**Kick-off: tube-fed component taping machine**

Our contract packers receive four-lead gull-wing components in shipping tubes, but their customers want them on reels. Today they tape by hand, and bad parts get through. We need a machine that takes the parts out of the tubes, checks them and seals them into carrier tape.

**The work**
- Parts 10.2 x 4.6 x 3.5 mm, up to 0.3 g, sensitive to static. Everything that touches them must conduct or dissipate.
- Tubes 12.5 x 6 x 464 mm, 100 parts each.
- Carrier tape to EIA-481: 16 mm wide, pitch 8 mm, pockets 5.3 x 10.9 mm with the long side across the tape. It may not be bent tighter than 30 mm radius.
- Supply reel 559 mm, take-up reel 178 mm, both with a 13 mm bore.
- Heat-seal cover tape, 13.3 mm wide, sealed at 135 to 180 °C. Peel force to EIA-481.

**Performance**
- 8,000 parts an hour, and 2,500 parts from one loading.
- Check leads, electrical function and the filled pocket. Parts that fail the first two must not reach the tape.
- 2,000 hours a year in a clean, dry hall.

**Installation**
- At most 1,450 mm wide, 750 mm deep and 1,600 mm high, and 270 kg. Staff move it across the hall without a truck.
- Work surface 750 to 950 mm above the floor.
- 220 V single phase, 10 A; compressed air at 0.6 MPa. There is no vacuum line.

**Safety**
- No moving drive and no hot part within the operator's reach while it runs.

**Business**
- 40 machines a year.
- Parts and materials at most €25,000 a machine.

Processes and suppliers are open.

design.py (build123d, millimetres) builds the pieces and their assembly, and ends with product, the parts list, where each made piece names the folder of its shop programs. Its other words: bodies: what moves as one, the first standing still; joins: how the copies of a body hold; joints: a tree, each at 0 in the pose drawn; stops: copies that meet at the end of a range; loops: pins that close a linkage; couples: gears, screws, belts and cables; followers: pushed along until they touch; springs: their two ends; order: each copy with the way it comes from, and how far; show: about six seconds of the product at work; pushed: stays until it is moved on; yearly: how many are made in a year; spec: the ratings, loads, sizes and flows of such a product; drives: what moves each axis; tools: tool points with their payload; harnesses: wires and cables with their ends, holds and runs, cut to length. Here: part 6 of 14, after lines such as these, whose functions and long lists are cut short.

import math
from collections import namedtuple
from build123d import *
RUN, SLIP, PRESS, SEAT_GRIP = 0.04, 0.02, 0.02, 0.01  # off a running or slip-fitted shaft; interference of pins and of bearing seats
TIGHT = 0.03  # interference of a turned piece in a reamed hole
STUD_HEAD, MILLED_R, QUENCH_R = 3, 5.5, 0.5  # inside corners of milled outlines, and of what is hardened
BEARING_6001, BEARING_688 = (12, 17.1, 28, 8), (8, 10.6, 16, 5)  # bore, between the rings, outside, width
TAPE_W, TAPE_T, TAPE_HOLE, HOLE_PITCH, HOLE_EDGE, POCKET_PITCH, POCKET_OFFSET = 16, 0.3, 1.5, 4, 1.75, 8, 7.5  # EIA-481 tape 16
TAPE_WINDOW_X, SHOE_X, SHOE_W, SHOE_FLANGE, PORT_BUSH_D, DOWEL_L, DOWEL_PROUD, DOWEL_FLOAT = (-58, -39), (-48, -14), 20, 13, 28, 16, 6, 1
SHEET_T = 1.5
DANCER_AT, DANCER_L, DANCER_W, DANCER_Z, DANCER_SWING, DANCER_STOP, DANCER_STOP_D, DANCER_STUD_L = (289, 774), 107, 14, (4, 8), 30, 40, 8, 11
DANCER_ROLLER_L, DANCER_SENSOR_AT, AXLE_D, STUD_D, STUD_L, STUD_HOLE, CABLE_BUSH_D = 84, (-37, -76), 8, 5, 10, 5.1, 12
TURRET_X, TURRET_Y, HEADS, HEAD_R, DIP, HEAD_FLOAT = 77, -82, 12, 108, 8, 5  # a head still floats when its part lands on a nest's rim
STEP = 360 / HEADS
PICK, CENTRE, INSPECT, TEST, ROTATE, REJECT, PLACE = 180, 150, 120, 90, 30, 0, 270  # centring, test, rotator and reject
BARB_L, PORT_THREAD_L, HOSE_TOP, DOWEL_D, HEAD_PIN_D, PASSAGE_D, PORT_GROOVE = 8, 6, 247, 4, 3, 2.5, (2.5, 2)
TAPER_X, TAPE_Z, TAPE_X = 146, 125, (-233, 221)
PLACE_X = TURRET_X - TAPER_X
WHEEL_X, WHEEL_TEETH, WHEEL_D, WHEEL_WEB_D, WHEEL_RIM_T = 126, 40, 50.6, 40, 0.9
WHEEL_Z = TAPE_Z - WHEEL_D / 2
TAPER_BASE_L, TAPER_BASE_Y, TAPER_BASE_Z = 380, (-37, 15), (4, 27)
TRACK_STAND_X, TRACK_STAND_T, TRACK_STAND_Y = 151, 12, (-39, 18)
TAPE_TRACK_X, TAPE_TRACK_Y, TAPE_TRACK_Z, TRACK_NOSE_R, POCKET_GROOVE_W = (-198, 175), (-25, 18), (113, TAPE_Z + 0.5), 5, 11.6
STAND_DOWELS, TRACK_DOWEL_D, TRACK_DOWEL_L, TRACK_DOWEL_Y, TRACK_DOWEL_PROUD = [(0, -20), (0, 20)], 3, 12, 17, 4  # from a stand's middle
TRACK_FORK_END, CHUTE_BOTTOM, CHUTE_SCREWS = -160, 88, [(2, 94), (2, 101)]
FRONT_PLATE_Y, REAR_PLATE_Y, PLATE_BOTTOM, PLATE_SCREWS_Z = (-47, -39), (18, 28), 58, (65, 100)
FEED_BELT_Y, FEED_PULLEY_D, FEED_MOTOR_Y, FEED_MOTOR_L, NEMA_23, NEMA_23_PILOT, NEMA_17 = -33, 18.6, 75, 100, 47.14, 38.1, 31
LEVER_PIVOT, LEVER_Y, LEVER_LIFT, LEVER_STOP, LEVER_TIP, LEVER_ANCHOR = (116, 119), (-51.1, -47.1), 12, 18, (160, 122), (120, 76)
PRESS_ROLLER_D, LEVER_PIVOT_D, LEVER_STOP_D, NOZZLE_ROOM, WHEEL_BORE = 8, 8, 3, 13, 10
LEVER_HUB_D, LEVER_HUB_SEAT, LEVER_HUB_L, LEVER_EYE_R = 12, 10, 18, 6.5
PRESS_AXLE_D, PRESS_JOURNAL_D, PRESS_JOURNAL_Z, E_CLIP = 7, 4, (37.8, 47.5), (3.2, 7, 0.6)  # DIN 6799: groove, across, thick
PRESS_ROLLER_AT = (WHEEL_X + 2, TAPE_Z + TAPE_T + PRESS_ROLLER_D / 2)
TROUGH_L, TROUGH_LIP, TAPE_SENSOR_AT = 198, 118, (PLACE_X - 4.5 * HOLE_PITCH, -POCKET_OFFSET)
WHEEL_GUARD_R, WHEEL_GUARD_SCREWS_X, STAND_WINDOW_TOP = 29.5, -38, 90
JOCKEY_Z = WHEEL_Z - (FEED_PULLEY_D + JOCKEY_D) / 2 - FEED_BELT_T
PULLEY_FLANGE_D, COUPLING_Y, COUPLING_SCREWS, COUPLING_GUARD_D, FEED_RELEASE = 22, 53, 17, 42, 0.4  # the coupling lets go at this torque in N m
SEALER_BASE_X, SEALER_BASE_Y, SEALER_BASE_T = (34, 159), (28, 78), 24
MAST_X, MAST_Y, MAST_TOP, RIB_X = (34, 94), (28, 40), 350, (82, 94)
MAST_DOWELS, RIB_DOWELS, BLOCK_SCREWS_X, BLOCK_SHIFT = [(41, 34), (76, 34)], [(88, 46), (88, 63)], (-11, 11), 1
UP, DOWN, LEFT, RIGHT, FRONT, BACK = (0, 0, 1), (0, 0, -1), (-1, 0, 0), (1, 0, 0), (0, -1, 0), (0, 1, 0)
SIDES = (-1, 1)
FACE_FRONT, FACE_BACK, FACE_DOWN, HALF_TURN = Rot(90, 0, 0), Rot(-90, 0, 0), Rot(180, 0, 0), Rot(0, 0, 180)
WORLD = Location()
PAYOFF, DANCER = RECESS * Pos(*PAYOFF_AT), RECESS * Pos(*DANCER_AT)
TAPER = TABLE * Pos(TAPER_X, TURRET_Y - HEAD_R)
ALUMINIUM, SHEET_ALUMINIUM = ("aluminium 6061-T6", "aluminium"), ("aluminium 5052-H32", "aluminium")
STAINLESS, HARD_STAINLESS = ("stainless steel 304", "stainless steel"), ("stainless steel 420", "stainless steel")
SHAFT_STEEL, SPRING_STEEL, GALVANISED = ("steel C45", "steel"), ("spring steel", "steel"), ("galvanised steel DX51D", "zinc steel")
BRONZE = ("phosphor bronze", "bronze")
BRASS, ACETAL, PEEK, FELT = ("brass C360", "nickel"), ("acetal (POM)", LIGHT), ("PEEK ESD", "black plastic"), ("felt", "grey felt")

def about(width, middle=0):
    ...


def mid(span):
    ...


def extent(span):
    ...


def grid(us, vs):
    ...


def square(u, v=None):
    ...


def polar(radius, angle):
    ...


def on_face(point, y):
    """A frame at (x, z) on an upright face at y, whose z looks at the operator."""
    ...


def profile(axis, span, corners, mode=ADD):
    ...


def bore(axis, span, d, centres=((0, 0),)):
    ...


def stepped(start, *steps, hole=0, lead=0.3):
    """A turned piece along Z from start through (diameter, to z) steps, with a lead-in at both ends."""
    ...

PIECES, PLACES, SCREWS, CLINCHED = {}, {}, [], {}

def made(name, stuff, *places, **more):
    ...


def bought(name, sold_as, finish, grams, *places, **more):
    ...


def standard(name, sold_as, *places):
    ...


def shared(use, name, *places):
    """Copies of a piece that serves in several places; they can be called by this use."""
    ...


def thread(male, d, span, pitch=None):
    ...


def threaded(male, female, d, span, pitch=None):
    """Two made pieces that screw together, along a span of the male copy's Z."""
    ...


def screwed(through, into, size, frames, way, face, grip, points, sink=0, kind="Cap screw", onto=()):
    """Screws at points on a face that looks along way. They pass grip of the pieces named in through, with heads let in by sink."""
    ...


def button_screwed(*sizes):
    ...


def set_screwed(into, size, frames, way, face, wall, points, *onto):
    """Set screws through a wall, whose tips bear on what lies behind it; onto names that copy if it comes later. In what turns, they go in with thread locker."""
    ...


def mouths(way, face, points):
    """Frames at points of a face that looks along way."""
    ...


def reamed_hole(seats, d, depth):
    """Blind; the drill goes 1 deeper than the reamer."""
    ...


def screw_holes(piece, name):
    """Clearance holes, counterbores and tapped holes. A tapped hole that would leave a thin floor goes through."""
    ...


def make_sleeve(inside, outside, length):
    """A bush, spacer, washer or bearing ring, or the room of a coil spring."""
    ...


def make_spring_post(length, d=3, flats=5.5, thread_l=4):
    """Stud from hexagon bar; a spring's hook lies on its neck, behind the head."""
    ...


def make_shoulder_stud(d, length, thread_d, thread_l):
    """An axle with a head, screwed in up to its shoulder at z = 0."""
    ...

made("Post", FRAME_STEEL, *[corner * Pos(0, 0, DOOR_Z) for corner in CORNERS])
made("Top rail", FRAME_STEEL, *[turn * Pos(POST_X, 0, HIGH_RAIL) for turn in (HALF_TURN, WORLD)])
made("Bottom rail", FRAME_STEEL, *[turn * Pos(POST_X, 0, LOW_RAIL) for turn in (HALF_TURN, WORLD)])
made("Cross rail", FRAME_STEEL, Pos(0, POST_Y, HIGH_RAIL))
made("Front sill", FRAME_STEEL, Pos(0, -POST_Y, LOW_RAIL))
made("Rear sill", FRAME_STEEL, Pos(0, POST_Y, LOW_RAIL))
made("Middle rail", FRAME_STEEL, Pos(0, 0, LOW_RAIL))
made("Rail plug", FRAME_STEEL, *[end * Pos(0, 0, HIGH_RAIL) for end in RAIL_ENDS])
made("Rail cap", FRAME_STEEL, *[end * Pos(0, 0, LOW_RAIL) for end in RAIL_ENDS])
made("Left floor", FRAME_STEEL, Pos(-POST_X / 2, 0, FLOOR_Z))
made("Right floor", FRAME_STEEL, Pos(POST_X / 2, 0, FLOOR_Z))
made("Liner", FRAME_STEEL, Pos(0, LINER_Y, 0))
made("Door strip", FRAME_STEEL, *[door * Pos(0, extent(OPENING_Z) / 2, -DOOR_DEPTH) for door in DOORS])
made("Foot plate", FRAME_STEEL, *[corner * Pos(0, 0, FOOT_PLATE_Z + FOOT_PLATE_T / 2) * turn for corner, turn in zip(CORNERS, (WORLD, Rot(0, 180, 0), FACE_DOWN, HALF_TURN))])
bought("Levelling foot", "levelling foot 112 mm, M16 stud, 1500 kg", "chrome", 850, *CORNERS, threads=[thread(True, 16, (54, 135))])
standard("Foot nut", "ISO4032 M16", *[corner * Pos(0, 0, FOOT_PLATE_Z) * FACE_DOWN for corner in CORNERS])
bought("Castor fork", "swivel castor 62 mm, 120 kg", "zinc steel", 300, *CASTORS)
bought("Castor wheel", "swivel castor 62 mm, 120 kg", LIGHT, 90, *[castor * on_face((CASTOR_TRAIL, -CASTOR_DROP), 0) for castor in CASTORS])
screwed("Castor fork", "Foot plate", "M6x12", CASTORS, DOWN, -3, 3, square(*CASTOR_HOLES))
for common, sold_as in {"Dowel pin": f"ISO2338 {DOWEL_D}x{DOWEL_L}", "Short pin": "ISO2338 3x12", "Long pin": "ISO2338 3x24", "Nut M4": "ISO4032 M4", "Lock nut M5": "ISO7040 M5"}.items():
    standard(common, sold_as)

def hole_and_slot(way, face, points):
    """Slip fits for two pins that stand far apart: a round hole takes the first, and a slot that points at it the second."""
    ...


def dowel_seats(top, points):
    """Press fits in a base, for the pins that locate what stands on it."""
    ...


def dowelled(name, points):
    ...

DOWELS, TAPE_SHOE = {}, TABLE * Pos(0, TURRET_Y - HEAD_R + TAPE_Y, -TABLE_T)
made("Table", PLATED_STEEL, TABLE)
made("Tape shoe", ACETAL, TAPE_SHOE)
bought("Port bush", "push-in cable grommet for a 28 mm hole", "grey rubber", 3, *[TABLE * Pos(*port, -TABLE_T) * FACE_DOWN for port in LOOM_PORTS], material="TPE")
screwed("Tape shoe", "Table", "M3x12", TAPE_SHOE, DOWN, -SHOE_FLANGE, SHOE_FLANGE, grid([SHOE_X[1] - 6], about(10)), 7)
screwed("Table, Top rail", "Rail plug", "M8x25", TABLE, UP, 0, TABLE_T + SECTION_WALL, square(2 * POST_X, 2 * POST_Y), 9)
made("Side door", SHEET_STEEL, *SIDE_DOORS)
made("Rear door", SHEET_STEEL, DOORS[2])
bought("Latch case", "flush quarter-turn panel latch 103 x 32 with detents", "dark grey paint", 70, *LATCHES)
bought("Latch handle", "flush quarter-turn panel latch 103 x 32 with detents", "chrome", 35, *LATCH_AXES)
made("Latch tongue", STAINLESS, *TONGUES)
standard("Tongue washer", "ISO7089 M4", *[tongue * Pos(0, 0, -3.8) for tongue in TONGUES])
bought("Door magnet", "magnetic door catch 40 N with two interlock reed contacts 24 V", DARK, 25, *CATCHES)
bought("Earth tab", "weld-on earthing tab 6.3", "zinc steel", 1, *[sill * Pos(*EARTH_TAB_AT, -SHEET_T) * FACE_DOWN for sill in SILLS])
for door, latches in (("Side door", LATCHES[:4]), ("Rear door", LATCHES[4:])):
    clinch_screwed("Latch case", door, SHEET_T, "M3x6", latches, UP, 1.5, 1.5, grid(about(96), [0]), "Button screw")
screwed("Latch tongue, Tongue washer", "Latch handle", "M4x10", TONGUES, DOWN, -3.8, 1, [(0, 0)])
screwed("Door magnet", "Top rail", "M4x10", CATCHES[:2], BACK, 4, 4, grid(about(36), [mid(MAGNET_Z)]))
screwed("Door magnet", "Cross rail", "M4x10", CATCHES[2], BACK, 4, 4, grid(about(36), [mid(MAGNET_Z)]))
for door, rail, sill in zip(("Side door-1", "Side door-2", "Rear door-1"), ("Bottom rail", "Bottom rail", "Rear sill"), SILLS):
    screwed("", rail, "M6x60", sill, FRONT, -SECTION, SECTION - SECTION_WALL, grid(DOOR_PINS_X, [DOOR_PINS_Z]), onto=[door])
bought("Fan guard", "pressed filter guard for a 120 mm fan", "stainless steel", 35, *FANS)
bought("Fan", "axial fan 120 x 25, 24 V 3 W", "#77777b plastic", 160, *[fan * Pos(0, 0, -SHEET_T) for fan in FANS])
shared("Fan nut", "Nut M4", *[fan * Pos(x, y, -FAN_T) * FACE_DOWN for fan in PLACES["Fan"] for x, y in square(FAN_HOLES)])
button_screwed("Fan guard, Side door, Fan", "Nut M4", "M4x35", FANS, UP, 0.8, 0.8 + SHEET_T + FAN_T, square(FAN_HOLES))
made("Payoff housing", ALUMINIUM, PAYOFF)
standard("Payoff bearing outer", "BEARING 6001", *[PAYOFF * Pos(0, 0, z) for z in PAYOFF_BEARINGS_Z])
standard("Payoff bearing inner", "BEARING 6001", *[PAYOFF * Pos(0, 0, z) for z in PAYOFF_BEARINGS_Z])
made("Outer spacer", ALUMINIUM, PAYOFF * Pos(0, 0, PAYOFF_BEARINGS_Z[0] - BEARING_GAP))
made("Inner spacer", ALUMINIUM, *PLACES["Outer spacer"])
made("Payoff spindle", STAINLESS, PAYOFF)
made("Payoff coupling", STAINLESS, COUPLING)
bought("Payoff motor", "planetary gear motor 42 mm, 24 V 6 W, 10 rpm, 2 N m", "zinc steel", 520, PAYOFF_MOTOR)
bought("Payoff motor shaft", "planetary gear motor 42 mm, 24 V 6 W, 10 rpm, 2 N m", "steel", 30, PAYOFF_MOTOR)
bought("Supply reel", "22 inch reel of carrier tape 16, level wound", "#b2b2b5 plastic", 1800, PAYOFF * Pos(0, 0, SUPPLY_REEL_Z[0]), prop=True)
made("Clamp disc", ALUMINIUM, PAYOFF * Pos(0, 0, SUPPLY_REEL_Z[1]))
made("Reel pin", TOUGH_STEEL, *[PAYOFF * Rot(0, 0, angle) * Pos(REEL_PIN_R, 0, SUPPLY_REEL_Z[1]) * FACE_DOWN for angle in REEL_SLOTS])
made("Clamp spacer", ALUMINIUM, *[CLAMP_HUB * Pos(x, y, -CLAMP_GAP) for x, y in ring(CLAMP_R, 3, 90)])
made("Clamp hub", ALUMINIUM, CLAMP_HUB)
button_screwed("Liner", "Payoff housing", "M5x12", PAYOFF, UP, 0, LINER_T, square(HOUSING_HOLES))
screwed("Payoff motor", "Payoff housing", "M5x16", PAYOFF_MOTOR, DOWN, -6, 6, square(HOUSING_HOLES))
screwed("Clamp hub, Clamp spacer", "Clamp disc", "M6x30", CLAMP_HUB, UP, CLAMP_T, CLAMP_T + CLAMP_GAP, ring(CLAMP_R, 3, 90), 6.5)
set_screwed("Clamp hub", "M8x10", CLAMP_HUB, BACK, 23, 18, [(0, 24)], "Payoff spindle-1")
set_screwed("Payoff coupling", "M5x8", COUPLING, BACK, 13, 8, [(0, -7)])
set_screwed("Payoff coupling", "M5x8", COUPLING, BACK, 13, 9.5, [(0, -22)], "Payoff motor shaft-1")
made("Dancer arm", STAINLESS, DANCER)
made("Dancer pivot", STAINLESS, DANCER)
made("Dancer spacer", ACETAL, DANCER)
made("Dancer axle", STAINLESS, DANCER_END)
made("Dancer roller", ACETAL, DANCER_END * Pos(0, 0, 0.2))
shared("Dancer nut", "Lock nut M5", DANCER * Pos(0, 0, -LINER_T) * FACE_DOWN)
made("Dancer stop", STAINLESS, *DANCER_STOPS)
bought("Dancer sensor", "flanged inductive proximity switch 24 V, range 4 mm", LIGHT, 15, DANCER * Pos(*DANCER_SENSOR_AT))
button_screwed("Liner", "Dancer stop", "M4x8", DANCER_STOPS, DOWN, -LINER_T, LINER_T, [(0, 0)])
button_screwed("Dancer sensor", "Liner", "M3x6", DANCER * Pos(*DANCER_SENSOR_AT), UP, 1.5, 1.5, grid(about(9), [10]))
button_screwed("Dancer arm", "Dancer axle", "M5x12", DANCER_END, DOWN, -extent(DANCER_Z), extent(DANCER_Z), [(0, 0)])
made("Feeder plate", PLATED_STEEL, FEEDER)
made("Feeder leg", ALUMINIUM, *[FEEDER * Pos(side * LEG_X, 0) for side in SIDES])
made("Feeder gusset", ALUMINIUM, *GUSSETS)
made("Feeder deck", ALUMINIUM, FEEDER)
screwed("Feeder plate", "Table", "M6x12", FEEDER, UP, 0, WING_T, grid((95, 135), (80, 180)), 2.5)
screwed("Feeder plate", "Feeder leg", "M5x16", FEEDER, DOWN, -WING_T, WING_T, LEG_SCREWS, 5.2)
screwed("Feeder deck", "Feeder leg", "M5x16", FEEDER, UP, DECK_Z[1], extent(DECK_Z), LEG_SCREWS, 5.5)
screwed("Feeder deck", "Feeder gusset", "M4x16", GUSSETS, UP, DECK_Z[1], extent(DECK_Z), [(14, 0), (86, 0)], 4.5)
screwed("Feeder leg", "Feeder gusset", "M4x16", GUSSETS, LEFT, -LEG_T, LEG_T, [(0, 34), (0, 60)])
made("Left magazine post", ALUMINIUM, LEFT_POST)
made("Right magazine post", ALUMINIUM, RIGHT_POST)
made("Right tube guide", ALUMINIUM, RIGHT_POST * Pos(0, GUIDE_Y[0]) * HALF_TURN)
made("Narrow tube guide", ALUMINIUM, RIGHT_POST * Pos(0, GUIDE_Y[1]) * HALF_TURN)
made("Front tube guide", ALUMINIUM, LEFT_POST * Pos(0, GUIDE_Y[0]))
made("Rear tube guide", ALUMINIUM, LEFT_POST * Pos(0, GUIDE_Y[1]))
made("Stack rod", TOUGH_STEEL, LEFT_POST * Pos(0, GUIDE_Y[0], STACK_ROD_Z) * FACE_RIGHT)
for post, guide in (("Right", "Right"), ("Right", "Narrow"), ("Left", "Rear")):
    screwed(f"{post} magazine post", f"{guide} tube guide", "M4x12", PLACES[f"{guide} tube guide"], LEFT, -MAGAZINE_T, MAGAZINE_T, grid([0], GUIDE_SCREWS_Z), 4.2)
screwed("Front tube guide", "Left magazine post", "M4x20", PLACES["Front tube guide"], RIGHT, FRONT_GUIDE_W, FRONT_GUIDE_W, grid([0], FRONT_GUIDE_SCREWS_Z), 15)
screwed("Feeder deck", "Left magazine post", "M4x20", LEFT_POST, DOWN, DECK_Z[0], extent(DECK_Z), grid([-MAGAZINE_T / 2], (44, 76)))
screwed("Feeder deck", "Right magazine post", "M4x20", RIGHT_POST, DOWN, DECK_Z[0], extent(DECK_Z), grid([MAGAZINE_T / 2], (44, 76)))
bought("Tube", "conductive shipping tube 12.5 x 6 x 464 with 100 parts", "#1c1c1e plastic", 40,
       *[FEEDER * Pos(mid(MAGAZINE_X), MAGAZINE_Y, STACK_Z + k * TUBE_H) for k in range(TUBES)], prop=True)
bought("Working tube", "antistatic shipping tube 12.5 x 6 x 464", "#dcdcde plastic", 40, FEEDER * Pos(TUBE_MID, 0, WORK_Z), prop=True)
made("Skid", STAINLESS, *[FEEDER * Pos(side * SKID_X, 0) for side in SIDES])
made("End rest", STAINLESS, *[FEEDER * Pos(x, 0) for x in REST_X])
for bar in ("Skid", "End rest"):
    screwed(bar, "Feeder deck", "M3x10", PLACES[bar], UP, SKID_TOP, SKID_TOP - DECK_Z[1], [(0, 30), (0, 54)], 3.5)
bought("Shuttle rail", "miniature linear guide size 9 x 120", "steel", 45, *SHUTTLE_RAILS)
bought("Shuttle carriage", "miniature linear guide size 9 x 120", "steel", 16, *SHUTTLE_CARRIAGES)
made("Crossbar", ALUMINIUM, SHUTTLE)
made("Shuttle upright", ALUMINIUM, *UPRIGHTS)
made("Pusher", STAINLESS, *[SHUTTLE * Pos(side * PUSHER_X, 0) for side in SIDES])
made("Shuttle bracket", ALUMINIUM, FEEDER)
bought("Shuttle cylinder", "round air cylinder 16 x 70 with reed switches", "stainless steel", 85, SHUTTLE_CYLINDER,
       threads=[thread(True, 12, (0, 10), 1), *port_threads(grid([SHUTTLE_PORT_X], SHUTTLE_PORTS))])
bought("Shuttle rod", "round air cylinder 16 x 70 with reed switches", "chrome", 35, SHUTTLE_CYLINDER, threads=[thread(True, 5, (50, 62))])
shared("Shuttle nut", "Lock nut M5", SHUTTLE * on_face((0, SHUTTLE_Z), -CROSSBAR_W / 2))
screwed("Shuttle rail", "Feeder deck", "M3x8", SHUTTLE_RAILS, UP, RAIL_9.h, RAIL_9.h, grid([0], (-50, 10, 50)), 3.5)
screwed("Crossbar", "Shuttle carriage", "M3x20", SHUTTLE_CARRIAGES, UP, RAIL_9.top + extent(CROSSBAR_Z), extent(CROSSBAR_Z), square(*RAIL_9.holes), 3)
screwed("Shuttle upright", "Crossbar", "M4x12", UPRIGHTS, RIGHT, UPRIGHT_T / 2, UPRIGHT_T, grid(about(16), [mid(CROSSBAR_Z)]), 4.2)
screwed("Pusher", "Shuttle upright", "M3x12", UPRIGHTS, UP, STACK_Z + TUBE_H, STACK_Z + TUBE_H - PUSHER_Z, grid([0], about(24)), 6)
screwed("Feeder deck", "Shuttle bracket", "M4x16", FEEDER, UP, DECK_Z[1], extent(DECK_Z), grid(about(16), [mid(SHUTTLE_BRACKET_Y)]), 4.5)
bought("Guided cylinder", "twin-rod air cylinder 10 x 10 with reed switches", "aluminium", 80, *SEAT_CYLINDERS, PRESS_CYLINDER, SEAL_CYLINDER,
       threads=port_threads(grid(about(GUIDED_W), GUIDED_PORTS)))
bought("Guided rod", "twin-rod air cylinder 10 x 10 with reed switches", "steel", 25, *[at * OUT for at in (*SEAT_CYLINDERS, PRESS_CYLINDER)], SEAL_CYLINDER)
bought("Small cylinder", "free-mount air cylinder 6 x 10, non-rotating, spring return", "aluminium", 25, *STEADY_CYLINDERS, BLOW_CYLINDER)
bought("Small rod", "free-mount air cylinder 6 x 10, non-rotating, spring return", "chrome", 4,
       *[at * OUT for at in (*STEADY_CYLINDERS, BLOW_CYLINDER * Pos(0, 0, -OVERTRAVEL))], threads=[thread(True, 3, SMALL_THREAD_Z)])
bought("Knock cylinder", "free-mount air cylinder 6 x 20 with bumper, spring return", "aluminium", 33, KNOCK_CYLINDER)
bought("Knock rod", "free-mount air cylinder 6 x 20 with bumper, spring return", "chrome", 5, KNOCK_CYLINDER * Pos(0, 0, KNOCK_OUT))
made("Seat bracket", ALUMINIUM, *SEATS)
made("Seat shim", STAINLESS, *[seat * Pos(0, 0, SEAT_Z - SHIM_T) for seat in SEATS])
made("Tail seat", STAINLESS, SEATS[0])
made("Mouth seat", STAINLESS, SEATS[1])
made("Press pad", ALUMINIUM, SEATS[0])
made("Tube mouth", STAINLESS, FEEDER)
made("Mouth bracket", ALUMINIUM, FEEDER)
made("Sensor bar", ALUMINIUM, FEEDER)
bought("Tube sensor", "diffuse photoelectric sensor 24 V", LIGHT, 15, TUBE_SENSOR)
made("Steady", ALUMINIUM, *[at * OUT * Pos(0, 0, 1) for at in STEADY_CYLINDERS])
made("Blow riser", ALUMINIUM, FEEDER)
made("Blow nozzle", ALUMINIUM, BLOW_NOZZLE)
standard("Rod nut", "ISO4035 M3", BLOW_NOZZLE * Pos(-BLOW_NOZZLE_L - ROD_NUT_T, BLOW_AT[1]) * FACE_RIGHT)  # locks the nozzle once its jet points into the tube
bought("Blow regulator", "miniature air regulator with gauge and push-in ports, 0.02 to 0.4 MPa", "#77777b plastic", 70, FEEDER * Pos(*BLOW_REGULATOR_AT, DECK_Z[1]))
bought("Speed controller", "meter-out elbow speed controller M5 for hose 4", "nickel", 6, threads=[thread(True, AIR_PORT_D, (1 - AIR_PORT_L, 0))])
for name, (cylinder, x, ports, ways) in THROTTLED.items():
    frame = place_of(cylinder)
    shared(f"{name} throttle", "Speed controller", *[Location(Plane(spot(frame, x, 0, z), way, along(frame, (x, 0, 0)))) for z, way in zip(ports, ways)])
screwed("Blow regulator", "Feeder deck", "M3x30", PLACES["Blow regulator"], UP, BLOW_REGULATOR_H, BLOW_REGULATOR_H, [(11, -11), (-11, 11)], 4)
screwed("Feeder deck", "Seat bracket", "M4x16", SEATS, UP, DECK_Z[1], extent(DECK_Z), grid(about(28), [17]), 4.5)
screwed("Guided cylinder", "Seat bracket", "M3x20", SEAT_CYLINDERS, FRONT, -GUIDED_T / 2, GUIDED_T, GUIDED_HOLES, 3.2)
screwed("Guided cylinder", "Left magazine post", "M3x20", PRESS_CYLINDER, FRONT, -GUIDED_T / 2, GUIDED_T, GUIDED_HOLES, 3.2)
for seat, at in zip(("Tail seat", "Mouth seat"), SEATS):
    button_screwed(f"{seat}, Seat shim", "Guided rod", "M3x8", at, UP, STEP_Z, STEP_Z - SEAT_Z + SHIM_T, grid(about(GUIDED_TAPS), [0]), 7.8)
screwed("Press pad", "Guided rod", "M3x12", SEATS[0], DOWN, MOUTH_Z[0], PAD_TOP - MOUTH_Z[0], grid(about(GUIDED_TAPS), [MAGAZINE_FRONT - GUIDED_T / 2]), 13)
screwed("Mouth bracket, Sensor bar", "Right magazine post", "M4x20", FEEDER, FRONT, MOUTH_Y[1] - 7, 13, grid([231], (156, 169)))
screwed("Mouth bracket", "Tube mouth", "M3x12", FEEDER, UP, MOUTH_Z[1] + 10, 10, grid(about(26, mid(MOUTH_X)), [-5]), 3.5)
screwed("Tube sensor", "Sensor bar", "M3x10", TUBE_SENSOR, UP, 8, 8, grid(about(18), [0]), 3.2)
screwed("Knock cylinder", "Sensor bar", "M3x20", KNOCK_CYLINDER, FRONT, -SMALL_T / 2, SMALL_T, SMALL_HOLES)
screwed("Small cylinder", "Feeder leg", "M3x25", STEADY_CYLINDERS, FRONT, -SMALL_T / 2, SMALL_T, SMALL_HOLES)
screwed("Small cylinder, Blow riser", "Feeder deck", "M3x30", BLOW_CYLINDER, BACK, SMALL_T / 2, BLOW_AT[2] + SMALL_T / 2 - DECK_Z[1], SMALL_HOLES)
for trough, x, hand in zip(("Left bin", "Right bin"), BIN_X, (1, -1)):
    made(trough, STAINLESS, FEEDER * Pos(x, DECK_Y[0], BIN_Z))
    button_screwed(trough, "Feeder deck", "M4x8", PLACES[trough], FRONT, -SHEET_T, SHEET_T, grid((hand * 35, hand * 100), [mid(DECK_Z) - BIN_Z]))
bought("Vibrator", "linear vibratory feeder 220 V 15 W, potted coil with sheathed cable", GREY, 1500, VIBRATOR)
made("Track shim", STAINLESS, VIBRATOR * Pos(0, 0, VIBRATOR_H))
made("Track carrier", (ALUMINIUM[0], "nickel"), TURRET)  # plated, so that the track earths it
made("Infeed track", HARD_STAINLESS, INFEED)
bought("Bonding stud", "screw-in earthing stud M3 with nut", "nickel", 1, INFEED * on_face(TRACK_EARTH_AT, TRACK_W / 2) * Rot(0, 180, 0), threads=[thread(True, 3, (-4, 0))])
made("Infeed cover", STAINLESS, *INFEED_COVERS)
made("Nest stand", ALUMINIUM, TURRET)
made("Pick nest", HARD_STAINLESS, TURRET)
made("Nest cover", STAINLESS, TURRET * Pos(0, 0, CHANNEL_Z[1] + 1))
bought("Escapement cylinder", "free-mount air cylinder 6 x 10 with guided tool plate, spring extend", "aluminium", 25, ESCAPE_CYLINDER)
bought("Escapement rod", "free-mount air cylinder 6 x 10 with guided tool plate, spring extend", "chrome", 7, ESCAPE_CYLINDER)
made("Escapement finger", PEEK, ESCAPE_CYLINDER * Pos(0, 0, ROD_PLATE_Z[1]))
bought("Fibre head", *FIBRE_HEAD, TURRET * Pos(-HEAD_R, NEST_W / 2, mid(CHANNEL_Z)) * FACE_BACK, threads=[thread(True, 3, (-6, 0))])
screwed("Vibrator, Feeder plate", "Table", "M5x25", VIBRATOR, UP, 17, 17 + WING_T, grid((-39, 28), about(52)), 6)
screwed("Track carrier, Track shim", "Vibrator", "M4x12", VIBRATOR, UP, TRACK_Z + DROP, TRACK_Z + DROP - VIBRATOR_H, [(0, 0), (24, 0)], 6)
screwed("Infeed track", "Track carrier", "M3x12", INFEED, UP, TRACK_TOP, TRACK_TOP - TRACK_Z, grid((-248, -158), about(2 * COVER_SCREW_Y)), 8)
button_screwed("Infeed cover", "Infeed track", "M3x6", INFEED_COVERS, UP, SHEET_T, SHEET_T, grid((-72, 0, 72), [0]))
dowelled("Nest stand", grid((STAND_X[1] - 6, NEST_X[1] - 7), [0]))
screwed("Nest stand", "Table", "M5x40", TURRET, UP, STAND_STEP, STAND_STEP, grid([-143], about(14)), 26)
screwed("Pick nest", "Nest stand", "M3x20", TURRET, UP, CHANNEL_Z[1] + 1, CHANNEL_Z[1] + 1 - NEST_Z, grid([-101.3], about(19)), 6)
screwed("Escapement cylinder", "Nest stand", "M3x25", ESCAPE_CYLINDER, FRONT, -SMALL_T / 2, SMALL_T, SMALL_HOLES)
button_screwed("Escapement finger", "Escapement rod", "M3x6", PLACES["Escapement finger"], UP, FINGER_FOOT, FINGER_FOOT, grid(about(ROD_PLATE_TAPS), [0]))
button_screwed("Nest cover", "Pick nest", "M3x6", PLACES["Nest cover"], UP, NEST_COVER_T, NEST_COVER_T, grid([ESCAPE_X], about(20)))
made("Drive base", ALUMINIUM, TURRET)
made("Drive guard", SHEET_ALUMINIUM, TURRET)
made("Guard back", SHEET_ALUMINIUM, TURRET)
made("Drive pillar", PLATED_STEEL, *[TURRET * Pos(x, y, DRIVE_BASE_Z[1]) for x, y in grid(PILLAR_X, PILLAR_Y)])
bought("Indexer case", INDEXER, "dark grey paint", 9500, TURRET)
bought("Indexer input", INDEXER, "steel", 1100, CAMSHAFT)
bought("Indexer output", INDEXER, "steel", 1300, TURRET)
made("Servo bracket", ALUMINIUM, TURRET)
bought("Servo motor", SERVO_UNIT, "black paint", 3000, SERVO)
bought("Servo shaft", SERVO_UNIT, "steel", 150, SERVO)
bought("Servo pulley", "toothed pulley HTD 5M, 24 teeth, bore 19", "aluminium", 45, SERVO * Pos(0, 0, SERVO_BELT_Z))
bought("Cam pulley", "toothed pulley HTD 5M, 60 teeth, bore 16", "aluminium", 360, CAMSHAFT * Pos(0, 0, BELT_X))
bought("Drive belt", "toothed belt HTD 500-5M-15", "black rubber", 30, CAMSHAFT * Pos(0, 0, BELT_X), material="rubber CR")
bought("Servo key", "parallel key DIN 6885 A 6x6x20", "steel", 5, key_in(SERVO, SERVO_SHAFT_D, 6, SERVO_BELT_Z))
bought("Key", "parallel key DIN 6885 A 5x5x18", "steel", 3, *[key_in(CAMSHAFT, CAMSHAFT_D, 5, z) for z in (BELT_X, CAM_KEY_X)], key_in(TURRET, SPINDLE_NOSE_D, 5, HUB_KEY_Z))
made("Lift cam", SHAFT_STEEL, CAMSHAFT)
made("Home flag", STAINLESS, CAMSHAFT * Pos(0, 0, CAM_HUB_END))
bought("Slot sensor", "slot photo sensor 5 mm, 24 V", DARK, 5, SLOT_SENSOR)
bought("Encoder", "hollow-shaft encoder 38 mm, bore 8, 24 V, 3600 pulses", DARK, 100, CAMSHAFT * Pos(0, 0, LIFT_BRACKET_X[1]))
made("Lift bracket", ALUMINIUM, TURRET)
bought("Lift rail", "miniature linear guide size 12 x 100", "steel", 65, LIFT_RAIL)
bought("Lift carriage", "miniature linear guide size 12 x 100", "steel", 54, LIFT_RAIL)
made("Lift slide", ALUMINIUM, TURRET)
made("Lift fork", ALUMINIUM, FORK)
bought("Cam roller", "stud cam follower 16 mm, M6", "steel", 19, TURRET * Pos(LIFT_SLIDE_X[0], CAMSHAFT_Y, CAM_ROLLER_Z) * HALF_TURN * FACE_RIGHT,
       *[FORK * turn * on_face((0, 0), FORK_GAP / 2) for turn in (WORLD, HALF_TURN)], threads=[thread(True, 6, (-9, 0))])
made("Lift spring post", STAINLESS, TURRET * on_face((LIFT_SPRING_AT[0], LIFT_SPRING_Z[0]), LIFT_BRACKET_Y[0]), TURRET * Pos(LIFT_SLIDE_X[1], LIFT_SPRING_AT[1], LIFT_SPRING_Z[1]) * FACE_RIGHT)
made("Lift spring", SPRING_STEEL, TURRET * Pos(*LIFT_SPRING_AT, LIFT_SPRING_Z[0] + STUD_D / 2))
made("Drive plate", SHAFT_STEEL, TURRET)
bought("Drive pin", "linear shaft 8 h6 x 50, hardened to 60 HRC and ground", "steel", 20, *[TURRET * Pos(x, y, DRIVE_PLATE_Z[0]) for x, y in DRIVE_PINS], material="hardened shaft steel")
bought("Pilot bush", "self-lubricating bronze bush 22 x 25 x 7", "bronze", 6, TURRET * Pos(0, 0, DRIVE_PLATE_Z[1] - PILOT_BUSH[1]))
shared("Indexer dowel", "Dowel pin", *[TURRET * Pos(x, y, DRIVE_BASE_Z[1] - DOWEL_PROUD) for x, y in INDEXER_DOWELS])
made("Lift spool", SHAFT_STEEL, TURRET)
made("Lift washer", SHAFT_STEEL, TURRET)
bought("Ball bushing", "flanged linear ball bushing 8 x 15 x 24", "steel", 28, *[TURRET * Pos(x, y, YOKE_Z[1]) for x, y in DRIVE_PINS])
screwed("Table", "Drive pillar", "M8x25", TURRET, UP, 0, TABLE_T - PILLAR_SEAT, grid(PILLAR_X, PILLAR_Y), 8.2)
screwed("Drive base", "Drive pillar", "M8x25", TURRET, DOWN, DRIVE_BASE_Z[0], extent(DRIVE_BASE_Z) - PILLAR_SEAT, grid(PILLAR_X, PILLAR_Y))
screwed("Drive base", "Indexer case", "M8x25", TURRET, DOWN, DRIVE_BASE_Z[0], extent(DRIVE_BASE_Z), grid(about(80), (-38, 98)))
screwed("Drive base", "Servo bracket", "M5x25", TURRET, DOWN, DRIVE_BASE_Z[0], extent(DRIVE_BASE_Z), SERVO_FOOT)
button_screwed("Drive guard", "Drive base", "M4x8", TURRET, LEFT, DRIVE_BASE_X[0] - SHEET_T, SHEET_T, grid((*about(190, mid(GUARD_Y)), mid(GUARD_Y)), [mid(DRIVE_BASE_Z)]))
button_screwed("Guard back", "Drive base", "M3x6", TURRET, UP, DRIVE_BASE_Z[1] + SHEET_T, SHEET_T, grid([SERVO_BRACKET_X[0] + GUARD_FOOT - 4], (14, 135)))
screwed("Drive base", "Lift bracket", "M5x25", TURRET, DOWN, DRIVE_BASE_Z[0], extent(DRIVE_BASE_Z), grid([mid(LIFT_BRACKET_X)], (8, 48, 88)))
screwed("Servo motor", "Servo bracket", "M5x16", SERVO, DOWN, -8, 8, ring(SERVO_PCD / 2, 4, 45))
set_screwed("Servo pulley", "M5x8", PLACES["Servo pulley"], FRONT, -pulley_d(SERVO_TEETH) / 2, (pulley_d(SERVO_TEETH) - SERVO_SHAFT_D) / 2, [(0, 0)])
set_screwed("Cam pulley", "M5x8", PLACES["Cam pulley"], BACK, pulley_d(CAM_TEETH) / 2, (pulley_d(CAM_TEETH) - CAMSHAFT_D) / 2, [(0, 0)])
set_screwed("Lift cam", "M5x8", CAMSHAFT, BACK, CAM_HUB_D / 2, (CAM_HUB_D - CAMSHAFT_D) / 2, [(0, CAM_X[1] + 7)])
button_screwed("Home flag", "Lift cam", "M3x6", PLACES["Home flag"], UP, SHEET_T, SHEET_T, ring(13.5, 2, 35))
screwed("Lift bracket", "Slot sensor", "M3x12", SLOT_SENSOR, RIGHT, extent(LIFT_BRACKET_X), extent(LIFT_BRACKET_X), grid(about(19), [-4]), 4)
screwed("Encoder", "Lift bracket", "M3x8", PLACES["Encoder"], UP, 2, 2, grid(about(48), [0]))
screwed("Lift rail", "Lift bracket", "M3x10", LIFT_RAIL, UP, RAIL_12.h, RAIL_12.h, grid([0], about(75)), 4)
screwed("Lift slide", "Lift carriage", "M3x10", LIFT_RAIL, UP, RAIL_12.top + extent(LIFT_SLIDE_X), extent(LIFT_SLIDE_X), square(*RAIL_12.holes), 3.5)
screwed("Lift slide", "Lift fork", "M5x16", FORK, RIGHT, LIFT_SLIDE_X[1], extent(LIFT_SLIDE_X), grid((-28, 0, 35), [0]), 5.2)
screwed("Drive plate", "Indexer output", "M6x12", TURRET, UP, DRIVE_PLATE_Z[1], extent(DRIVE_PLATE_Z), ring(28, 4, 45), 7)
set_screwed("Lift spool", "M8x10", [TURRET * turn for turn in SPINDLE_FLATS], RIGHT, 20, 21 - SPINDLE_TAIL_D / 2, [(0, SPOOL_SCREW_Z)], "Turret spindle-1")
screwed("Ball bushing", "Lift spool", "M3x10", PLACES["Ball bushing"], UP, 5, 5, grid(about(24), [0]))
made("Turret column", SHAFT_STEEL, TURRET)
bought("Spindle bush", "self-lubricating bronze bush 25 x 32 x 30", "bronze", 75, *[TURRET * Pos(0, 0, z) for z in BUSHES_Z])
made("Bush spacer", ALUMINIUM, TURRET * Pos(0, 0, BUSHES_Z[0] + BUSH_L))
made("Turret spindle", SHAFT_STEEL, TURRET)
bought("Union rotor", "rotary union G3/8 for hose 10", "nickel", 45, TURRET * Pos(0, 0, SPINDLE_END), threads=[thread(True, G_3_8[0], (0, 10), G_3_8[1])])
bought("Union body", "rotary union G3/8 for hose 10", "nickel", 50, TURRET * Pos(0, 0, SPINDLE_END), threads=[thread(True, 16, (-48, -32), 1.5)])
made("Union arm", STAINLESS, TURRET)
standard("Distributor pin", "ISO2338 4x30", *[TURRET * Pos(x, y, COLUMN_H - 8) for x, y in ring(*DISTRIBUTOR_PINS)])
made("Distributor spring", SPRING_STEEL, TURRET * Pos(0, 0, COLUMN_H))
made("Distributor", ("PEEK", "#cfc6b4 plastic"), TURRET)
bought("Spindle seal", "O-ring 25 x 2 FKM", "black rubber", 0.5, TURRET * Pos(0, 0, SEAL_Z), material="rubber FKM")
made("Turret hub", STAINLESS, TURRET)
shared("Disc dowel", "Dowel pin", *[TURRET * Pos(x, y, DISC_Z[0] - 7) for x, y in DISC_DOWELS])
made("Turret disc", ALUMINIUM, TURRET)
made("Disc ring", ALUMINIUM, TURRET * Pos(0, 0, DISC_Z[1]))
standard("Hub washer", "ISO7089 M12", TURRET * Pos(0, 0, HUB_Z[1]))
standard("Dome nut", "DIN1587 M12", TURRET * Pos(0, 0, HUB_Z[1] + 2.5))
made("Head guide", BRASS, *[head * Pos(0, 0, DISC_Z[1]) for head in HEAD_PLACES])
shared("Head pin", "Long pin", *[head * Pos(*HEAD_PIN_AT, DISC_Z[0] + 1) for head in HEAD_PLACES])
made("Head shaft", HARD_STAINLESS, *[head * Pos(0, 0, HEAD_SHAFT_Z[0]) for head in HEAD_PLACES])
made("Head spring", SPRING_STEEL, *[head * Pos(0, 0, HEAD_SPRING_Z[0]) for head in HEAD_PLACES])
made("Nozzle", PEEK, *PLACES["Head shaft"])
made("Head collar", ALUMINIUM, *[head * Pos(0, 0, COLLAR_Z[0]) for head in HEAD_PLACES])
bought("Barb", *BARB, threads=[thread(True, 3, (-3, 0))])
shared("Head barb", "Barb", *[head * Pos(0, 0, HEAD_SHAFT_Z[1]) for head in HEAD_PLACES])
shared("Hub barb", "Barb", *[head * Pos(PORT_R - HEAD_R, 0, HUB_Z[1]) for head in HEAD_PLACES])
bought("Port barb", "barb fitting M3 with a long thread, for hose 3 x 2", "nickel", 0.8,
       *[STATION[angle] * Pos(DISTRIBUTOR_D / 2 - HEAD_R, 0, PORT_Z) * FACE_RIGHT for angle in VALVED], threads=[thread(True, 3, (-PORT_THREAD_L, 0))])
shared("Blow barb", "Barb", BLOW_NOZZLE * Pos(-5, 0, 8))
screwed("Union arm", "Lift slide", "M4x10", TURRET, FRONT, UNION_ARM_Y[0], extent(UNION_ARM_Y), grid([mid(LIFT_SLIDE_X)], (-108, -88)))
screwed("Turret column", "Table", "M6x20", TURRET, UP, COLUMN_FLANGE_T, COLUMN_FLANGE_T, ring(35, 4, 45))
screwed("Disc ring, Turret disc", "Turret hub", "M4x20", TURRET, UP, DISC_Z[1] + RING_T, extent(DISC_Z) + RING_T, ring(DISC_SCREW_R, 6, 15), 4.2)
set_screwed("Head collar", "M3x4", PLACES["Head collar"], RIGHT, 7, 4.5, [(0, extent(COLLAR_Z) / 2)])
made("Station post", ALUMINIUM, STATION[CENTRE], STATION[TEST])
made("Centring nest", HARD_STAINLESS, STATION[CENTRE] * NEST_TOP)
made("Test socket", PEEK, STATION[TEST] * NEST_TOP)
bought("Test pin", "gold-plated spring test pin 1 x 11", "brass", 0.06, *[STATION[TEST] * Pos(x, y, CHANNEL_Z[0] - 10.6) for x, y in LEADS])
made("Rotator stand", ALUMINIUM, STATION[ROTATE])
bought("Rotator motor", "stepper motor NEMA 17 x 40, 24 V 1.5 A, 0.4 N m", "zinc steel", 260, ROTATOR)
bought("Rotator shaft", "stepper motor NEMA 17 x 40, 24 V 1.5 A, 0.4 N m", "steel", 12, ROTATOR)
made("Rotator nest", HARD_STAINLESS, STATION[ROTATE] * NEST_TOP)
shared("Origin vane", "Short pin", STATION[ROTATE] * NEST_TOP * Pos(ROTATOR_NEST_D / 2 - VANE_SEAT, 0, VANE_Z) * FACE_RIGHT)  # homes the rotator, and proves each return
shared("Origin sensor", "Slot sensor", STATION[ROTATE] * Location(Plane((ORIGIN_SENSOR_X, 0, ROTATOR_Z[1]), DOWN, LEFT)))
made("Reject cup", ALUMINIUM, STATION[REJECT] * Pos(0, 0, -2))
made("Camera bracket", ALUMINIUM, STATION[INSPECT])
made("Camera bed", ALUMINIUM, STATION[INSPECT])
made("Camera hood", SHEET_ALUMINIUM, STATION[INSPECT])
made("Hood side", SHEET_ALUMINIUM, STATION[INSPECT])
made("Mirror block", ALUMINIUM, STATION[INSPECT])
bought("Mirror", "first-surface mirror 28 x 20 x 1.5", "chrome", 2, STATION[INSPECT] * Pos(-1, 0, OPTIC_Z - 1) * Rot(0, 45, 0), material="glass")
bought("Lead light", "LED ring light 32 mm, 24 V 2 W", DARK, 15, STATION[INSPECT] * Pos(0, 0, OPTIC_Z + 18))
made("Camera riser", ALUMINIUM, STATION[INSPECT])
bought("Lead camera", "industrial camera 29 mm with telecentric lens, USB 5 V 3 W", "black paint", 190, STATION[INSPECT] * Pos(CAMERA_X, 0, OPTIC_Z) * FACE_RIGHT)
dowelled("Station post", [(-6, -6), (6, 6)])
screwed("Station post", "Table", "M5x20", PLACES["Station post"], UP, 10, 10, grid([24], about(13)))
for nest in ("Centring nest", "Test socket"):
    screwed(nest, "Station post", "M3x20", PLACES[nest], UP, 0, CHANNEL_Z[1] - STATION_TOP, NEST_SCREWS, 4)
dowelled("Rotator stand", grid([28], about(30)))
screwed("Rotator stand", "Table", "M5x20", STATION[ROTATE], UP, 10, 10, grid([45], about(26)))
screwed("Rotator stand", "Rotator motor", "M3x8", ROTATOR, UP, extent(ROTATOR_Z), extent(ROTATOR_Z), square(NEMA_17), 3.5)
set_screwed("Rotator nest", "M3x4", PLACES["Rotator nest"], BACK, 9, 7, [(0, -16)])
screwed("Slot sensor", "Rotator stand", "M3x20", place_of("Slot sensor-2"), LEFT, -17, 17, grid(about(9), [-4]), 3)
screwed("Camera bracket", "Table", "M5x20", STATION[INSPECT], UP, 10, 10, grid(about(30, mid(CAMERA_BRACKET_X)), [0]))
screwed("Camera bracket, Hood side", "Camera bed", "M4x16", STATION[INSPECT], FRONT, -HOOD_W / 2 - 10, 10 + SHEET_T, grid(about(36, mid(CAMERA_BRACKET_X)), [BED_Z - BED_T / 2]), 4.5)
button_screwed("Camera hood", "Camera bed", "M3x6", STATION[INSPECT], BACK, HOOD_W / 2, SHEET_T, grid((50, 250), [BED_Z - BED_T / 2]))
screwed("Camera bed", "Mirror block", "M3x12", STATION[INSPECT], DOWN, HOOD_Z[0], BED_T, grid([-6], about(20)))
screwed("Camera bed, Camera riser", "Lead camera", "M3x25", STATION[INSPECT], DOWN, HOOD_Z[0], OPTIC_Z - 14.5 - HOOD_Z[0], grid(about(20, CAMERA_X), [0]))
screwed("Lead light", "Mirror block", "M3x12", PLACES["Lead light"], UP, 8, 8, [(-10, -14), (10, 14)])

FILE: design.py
def make_press_roller():
    """Grooved to clear the pins."""
    with BuildPart() as roller:
        pins = -POCKET_OFFSET - LEVER_Y[1]
        stepped(PRESS_JOURNAL_Z[0] + 0.1, (PRESS_ROLLER_D, pins - 0.8), (5.6, pins + 0.8), (PRESS_ROLLER_D, PRESS_JOURNAL_Z[1] - 0.1), hole=PRESS_JOURNAL_D + 0.1, lead=0.2)
    return roller.part


def make_press_axle():
    (shoulder, clip), (groove, _, thick) = PRESS_JOURNAL_Z, E_CLIP
    with BuildPart() as axle:
        stepped(0, (PRESS_AXLE_D, shoulder), (PRESS_JOURNAL_D - RUN, clip), (groove, clip + thick + 0.05), (PRESS_JOURNAL_D - RUN, clip + 2.5))
        screw_holes(axle, "Press axle")
    return axle.part


def make_feed_coupling():
    """In a jam it lets go at a pull of 16 N, before the pins tear the tape, and comes back in at the same angle."""
    with BuildPart() as coupling:
        stepped(-13, (20, -5), (24, 1), (17, 4), (20, 13), hole=8)
        screw_holes(coupling, "Feed coupling")
    return coupling.part


def make_coupling_guard():
    """A clear tube on the motor's pilot, shut in by the rear plate; the key reaches the set screws through two holes."""
    with BuildPart() as guard:
        stepped(0, (COUPLING_GUARD_D, FEED_MOTOR_Y - REAR_PLATE_Y[1] - 0.1), hole=NEMA_23_PILOT + 0.1)
        bore("Y", (0, COUPLING_GUARD_D), 5, grid([0], about(COUPLING_SCREWS, FEED_MOTOR_Y - COUPLING_Y)))
    return guard.part


def make_motor_stay():
    with BuildPart() as stay:
        profile("X", (0, 28), [(-24, 0), (8, 0), (8, 112), (0, 112), (0, 8, MILLED_R), (-24, 8)])
        screw_holes(stay, "Motor stay")
    return stay.part


IDLE_NOZZLES = [(PLACE_X + x, HEAD_R + y) for x, y in (polar(HEAD_R, PLACE - STEP), polar(HEAD_R, PLACE + STEP))]  # the neighbouring heads dip here
TOOTH_PHASE = (WHEEL_X - PLACE_X - HOLE_PITCH / 2) % HOLE_PITCH * 360 / (WHEEL_TEETH * HOLE_PITCH)  # sets a pocket under the nozzle
LEVER_STOP_AT, LEVER_SPRING_Y = (LEVER_PIVOT[0] + LEVER_STOP, LEVER_PIVOT[1]), LEVER_Y[0] - 5.5
TRACK_STANDS = [TAPER * Pos(0, mid(TRACK_STAND_Y)) * turn * Pos(TRACK_STAND_X, 0) for turn in (HALF_TURN, WORLD)]
TRACK_ENDS, STAND_SCREWS = [TAPER * Pos(side * WHEEL_X, 0) for side in SIDES], grid([11.5], about(34))
STAND_PINS, TRACK_PINS = [grid(about(2 * TRACK_STAND_X), [mid(TRACK_STAND_Y) + y for y in ys]) for ys in ([y for _, y in STAND_DOWELS], [TRACK_DOWEL_Y])]
FEED_MOTOR, MOTOR_STAY = TAPER * on_face((WHEEL_X, WHEEL_Z), FEED_MOTOR_Y), TAPER * Pos(WHEEL_X, FEED_MOTOR_Y + FEED_MOTOR_L)


def both_ends(point, y):
    return [TAPER * on_face((side * point[0], point[1]), y) for side in SIDES]


def on_wheel_axes(y):
    return both_ends((WHEEL_X, WHEEL_Z), y)


def make_lever_pivot():
    return make_shoulder_stud(LEVER_PIVOT_D, LEVER_HUB_L + 0.2, STUD_D, extent(FRONT_PLATE_Y))


def make_lever_hub():
    """Pressed into the lever and greased; its length bears the overhung roller."""
    with BuildPart() as hub:
        stepped(0, (LEVER_HUB_SEAT + TIGHT, extent(LEVER_Y)), (LEVER_HUB_D, LEVER_HUB_L), hole=LEVER_PIVOT_D)
    return hub.part


def make_lever_spring_post():
    return make_spring_post(9)


def make_anchor_post():
    return make_spring_post(13)


def make_lever_spring():
    return make_sleeve(4.4, 6, LEVER_SPRING_L)


def make_motor_spacer():
    return make_sleeve(4.5, 9, FEED_MOTOR_Y - REAR_PLATE_Y[1])


LEVER_SPRINGS = [Location(Plane(a.position, z_dir=b.position - a.position)) * Pos(0, 0, 1.5) for a, b in zip(both_ends(LEVER_ANCHOR, LEVER_SPRING_Y), both_ends(LEVER_TIP, LEVER_SPRING_Y))]
LEVER_SPRING_L = math.dist(LEVER_ANCHOR, LEVER_TIP) - 3
WHEEL_BEARINGS = [*on_wheel_axes(FRONT_PLATE_Y[1]), *on_wheel_axes(REAR_PLATE_Y[0] + BEARING_688[3])]
made("Taper base", ALUMINIUM, TAPER)
made("Track stand", ALUMINIUM, *TRACK_STANDS)
shared("Stand dowel", "Dowel pin", *[TAPER * Pos(x, y, TAPER_BASE_Z[1] + DOWEL_PROUD - DOWEL_L) for x, y in STAND_PINS])
shared("Track dowel", "Short pin", *[TAPER * Pos(x, y, TAPE_TRACK_Z[0] + TRACK_DOWEL_PROUD - TRACK_DOWEL_L) for x, y in TRACK_PINS])
made("Tape track", STAINLESS, TAPER)
made("Tape chute", ACETAL, TAPER)
made("Track cover", STAINLESS, TAPER * Pos(0, 0, TAPE_TRACK_Z[1]))
bought("Carrier tape", "embossed carrier tape 16, pitch 8, pockets 5.3 x 10.9", "black plastic", 3, TAPER * Pos(0, 0, TAPE_Z))
for hand, end, side in zip(("Left", "Right"), TRACK_ENDS, SIDES):
    made(f"{hand} front plate", ALUMINIUM, end)
    made(f"{hand} rear plate", ALUMINIUM, end)
    stand_screws = grid([side * TRACK_STAND_X], PLATE_SCREWS_Z)
    screwed(f"{hand} front plate", "Track stand", "M4x12", TAPER, FRONT, FRONT_PLATE_Y[0], extent(FRONT_PLATE_Y), stand_screws, 4.2)
    screwed(f"{hand} rear plate", "Track stand", "M4x12", TAPER, BACK, REAR_PLATE_Y[1], extent(REAR_PLATE_Y), stand_screws, 6.2)
standard("Wheel bearing outer", "BEARING 688", *WHEEL_BEARINGS)
standard("Wheel bearing inner", "BEARING 688", *WHEEL_BEARINGS)
made("Idle shaft", STAINLESS, on_wheel_axes(0)[0])
made("Feed shaft", STAINLESS, on_wheel_axes(0)[1])
made("Pin wheel", HARD_STAINLESS, *on_wheel_axes(-POCKET_OFFSET))
bought("Feed pulley", "toothed pulley 2GT, 30 teeth, bore 10", "aluminium", 10, *on_wheel_axes(FEED_BELT_Y))
bought("Feed belt", "toothed belt 564-2GT-6", "black rubber", 5, on_wheel_axes(FEED_BELT_Y)[0], material="rubber CR")
made("Belt guard", SHEET_ALUMINIUM, TAPER)
made("Belt trough", SHEET_ALUMINIUM, TAPER)
bought("Jockey roller", "stud track roller 13 mm, M5", "steel", 10, TAPER * on_face((0, JOCKEY_Z), TAPE_TRACK_Y[0] - SHEET_T), threads=[thread(True, STUD_D, (-9, 0))])
shared("Jockey nut", "Lock nut M5", TAPER * on_face((0, JOCKEY_Z), TAPE_TRACK_Y[0]) * FACE_DOWN)
made("Wheel guard", SHEET_ALUMINIUM, *[end * Pos(0, mid(TAPE_TRACK_Y)) * turn for end, turn in zip(TRACK_ENDS, (HALF_TURN, WORLD))])
shared("Tape sensor", "Fibre head", TAPER * Pos(*TAPE_SENSOR_AT, TAPE_TRACK_Z[0]) * FACE_DOWN)
made("Press lever", STAINLESS, *[at * turn for at, turn in zip(both_ends(LEVER_PIVOT, mid(LEVER_Y)), (Rot(0, 180, 0), WORLD))])
made("Lever hub", BRONZE, *both_ends(LEVER_PIVOT, LEVER_Y[1]))
shared("Dancer hub", "Lever hub", DANCER * Pos(0, 0, DANCER_Z[0]))
made("Lever pivot", STAINLESS, *both_ends(LEVER_PIVOT, FRONT_PLATE_Y[0]))

shared("Lever stop", "Short pin", *both_ends(LEVER_STOP_AT, FRONT_PLATE_Y[1]))
made("Press axle", STAINLESS, *[at * FACE_DOWN for at in both_ends(PRESS_ROLLER_AT, LEVER_Y[1])])
made("Press roller", ACETAL, *PLACES["Press axle"])
standard("Roller clip", f"DIN6799 {E_CLIP[0]}", *[axle * Pos(0, 0, PRESS_JOURNAL_Z[1]) for axle in PLACES["Press axle"]])
made("Lever spring post", STAINLESS, *both_ends(LEVER_TIP, LEVER_Y[0]))
made("Anchor post", STAINLESS, *both_ends(LEVER_ANCHOR, FRONT_PLATE_Y[0]))
made("Lever spring", SPRING_STEEL, *LEVER_SPRINGS)
made("Motor spacer", ALUMINIUM, *[FEED_MOTOR * Pos(x, y) for x, y in square(NEMA_23)])
bought("Feed motor", "closed-loop stepper motor NEMA 23 x 100, 24 V 4 A, 2 N m", "zinc steel", 1200, FEED_MOTOR)
bought("Feed motor shaft", "closed-loop stepper motor NEMA 23 x 100, 24 V 4 A, 2 N m", "steel", 25, FEED_MOTOR)
bought("Feed coupling", f"flexible ball-detent safety coupling 24 x 26, bores 8, {FEED_RELEASE} N m", "aluminium", 30, on_wheel_axes(COUPLING_Y)[1])
made("Coupling guard", ("PC", "clear"), FEED_MOTOR)
made("Motor stay", ALUMINIUM, MOTOR_STAY)
dowelled("Taper base", grid(about(TAPER_BASE_L - 68), [mid(TAPER_BASE_Y)]))
screwed("Track stand", "Taper base", "M4x16", TRACK_STANDS, UP, TAPER_BASE_Z[1] + 10, 10, STAND_SCREWS, 4.2)
screwed("Track stand, Taper base", "Table", "M5x40", TRACK_STANDS, UP, TAPER_BASE_Z[1] + 4, TAPER_BASE_Z[1] + 4, grid([28], about(36)))
screwed("Tape track", "Track stand", "M3x12", TAPER, UP, TAPE_TRACK_Z[1], extent(TAPE_TRACK_Z), grid(about(2 * TRACK_STAND_X), (-20.8, 13)), 6)
screwed("Track stand", "Tape chute", "M3x20", TAPER, RIGHT, TRACK_STAND_T / 2 - TRACK_STAND_X, TRACK_STAND_T, CHUTE_SCREWS, 3.2)
button_screwed("Belt trough", "Tape track", "M3x6", TAPER, FRONT, TAPE_TRACK_Y[0] - SHEET_T, SHEET_T, grid(about(150), [TROUGH_LIP]))
button_screwed("Wheel guard", "Tape track", "M3x6", PLACES["Wheel guard"], DOWN, TAPE_TRACK_Z[0] - SHEET_T, SHEET_T, grid([WHEEL_GUARD_SCREWS_X], about(28)))
button_screwed("Track cover", "Tape track", "M3x6", PLACES["Track cover"], UP, 1, 1, grid((-96, -44), [-18]))
for hand, side in zip(("Left", "Right"), SIDES):
    button_screwed("Belt guard", f"{hand} front plate", "M3x6", TAPER, FRONT, FRONT_PLATE_Y[0] - SHEET_T, SHEET_T, grid([side * 104.5], (90, 109)))
screwed("Press lever", "Press axle", "M3x8", PLACES["Press axle"], DOWN, -extent(LEVER_Y), extent(LEVER_Y), [(0, 0)])
set_screwed("Pin wheel", "M3x4", PLACES["Pin wheel"], FRONT, -10, 5.5, [(0, -7)])
set_screwed("Feed pulley", "M3x4", [pulley * Rot(0, 0, angle) for pulley in PLACES["Feed pulley"] for angle in (0, 90)], FRONT, -10, 5, [(0, -9)])
set_screwed("Feed coupling", "M3x4", PLACES["Feed coupling"], BACK, 10, 6.5, grid([0], about(COUPLING_SCREWS)), "Feed motor shaft-1")
screwed("Feed motor, Motor spacer", "Right rear plate", "M4x60", FEED_MOTOR, DOWN, -5, 5 + FEED_MOTOR_Y - REAR_PLATE_Y[1], square(NEMA_23))
screwed("Motor stay", "Feed motor", "M3x12", MOTOR_STAY, BACK, 8, 8, grid([18], about(14, WHEEL_Z)))
screwed("Motor stay", "Table", "M5x16", MOTOR_STAY, UP, 8, 8, grid((7, 21), [-15]))
for number, hand in enumerate(("Left", "Right"), 1):
    threaded(f"Lever pivot-{number}", f"{hand} front plate", STUD_D, (-extent(FRONT_PLATE_Y), 0))
    threaded(f"Anchor post-{number}", f"{hand} front plate", 3, (-4, 0))
threaded("Lever spring post-1", "Press lever", 3, (-4, 0))


# Sealer and pocket camera

def make_sealer_base():
    (left, right), (front, back) = SEALER_BASE_X, SEALER_BASE_Y
    with BuildPart() as base:
        profile("Z", (0, SEALER_BASE_T), [(left, front), (right, front), (right, back), (left + 16, back), (left, back - 16)])
        hole_and_slot(DOWN, 0, DOWELS["Sealer base"])
        dowel_seats(SEALER_BASE_T, MAST_DOWELS + RIB_DOWELS)
        screw_holes(base, "Sealer base")
    return base.part


def make_sealer_rib():
    with BuildPart() as rib:
        profile("X", RIB_X, [(MAST_Y[1], SEALER_BASE_T), (SEALER_BASE_Y[1], SEALER_BASE_T), (SEALER_BASE_Y[1], 130), (MAST_Y[1] + 16, 188), (MAST_Y[1], 188)])
        reamed_hole(mouths(DOWN, SEALER_BASE_T, RIB_DOWELS), DOWEL_D, DOWEL_PROUD + 1)
        screw_holes(rib, "Sealer rib")
    return rib.part
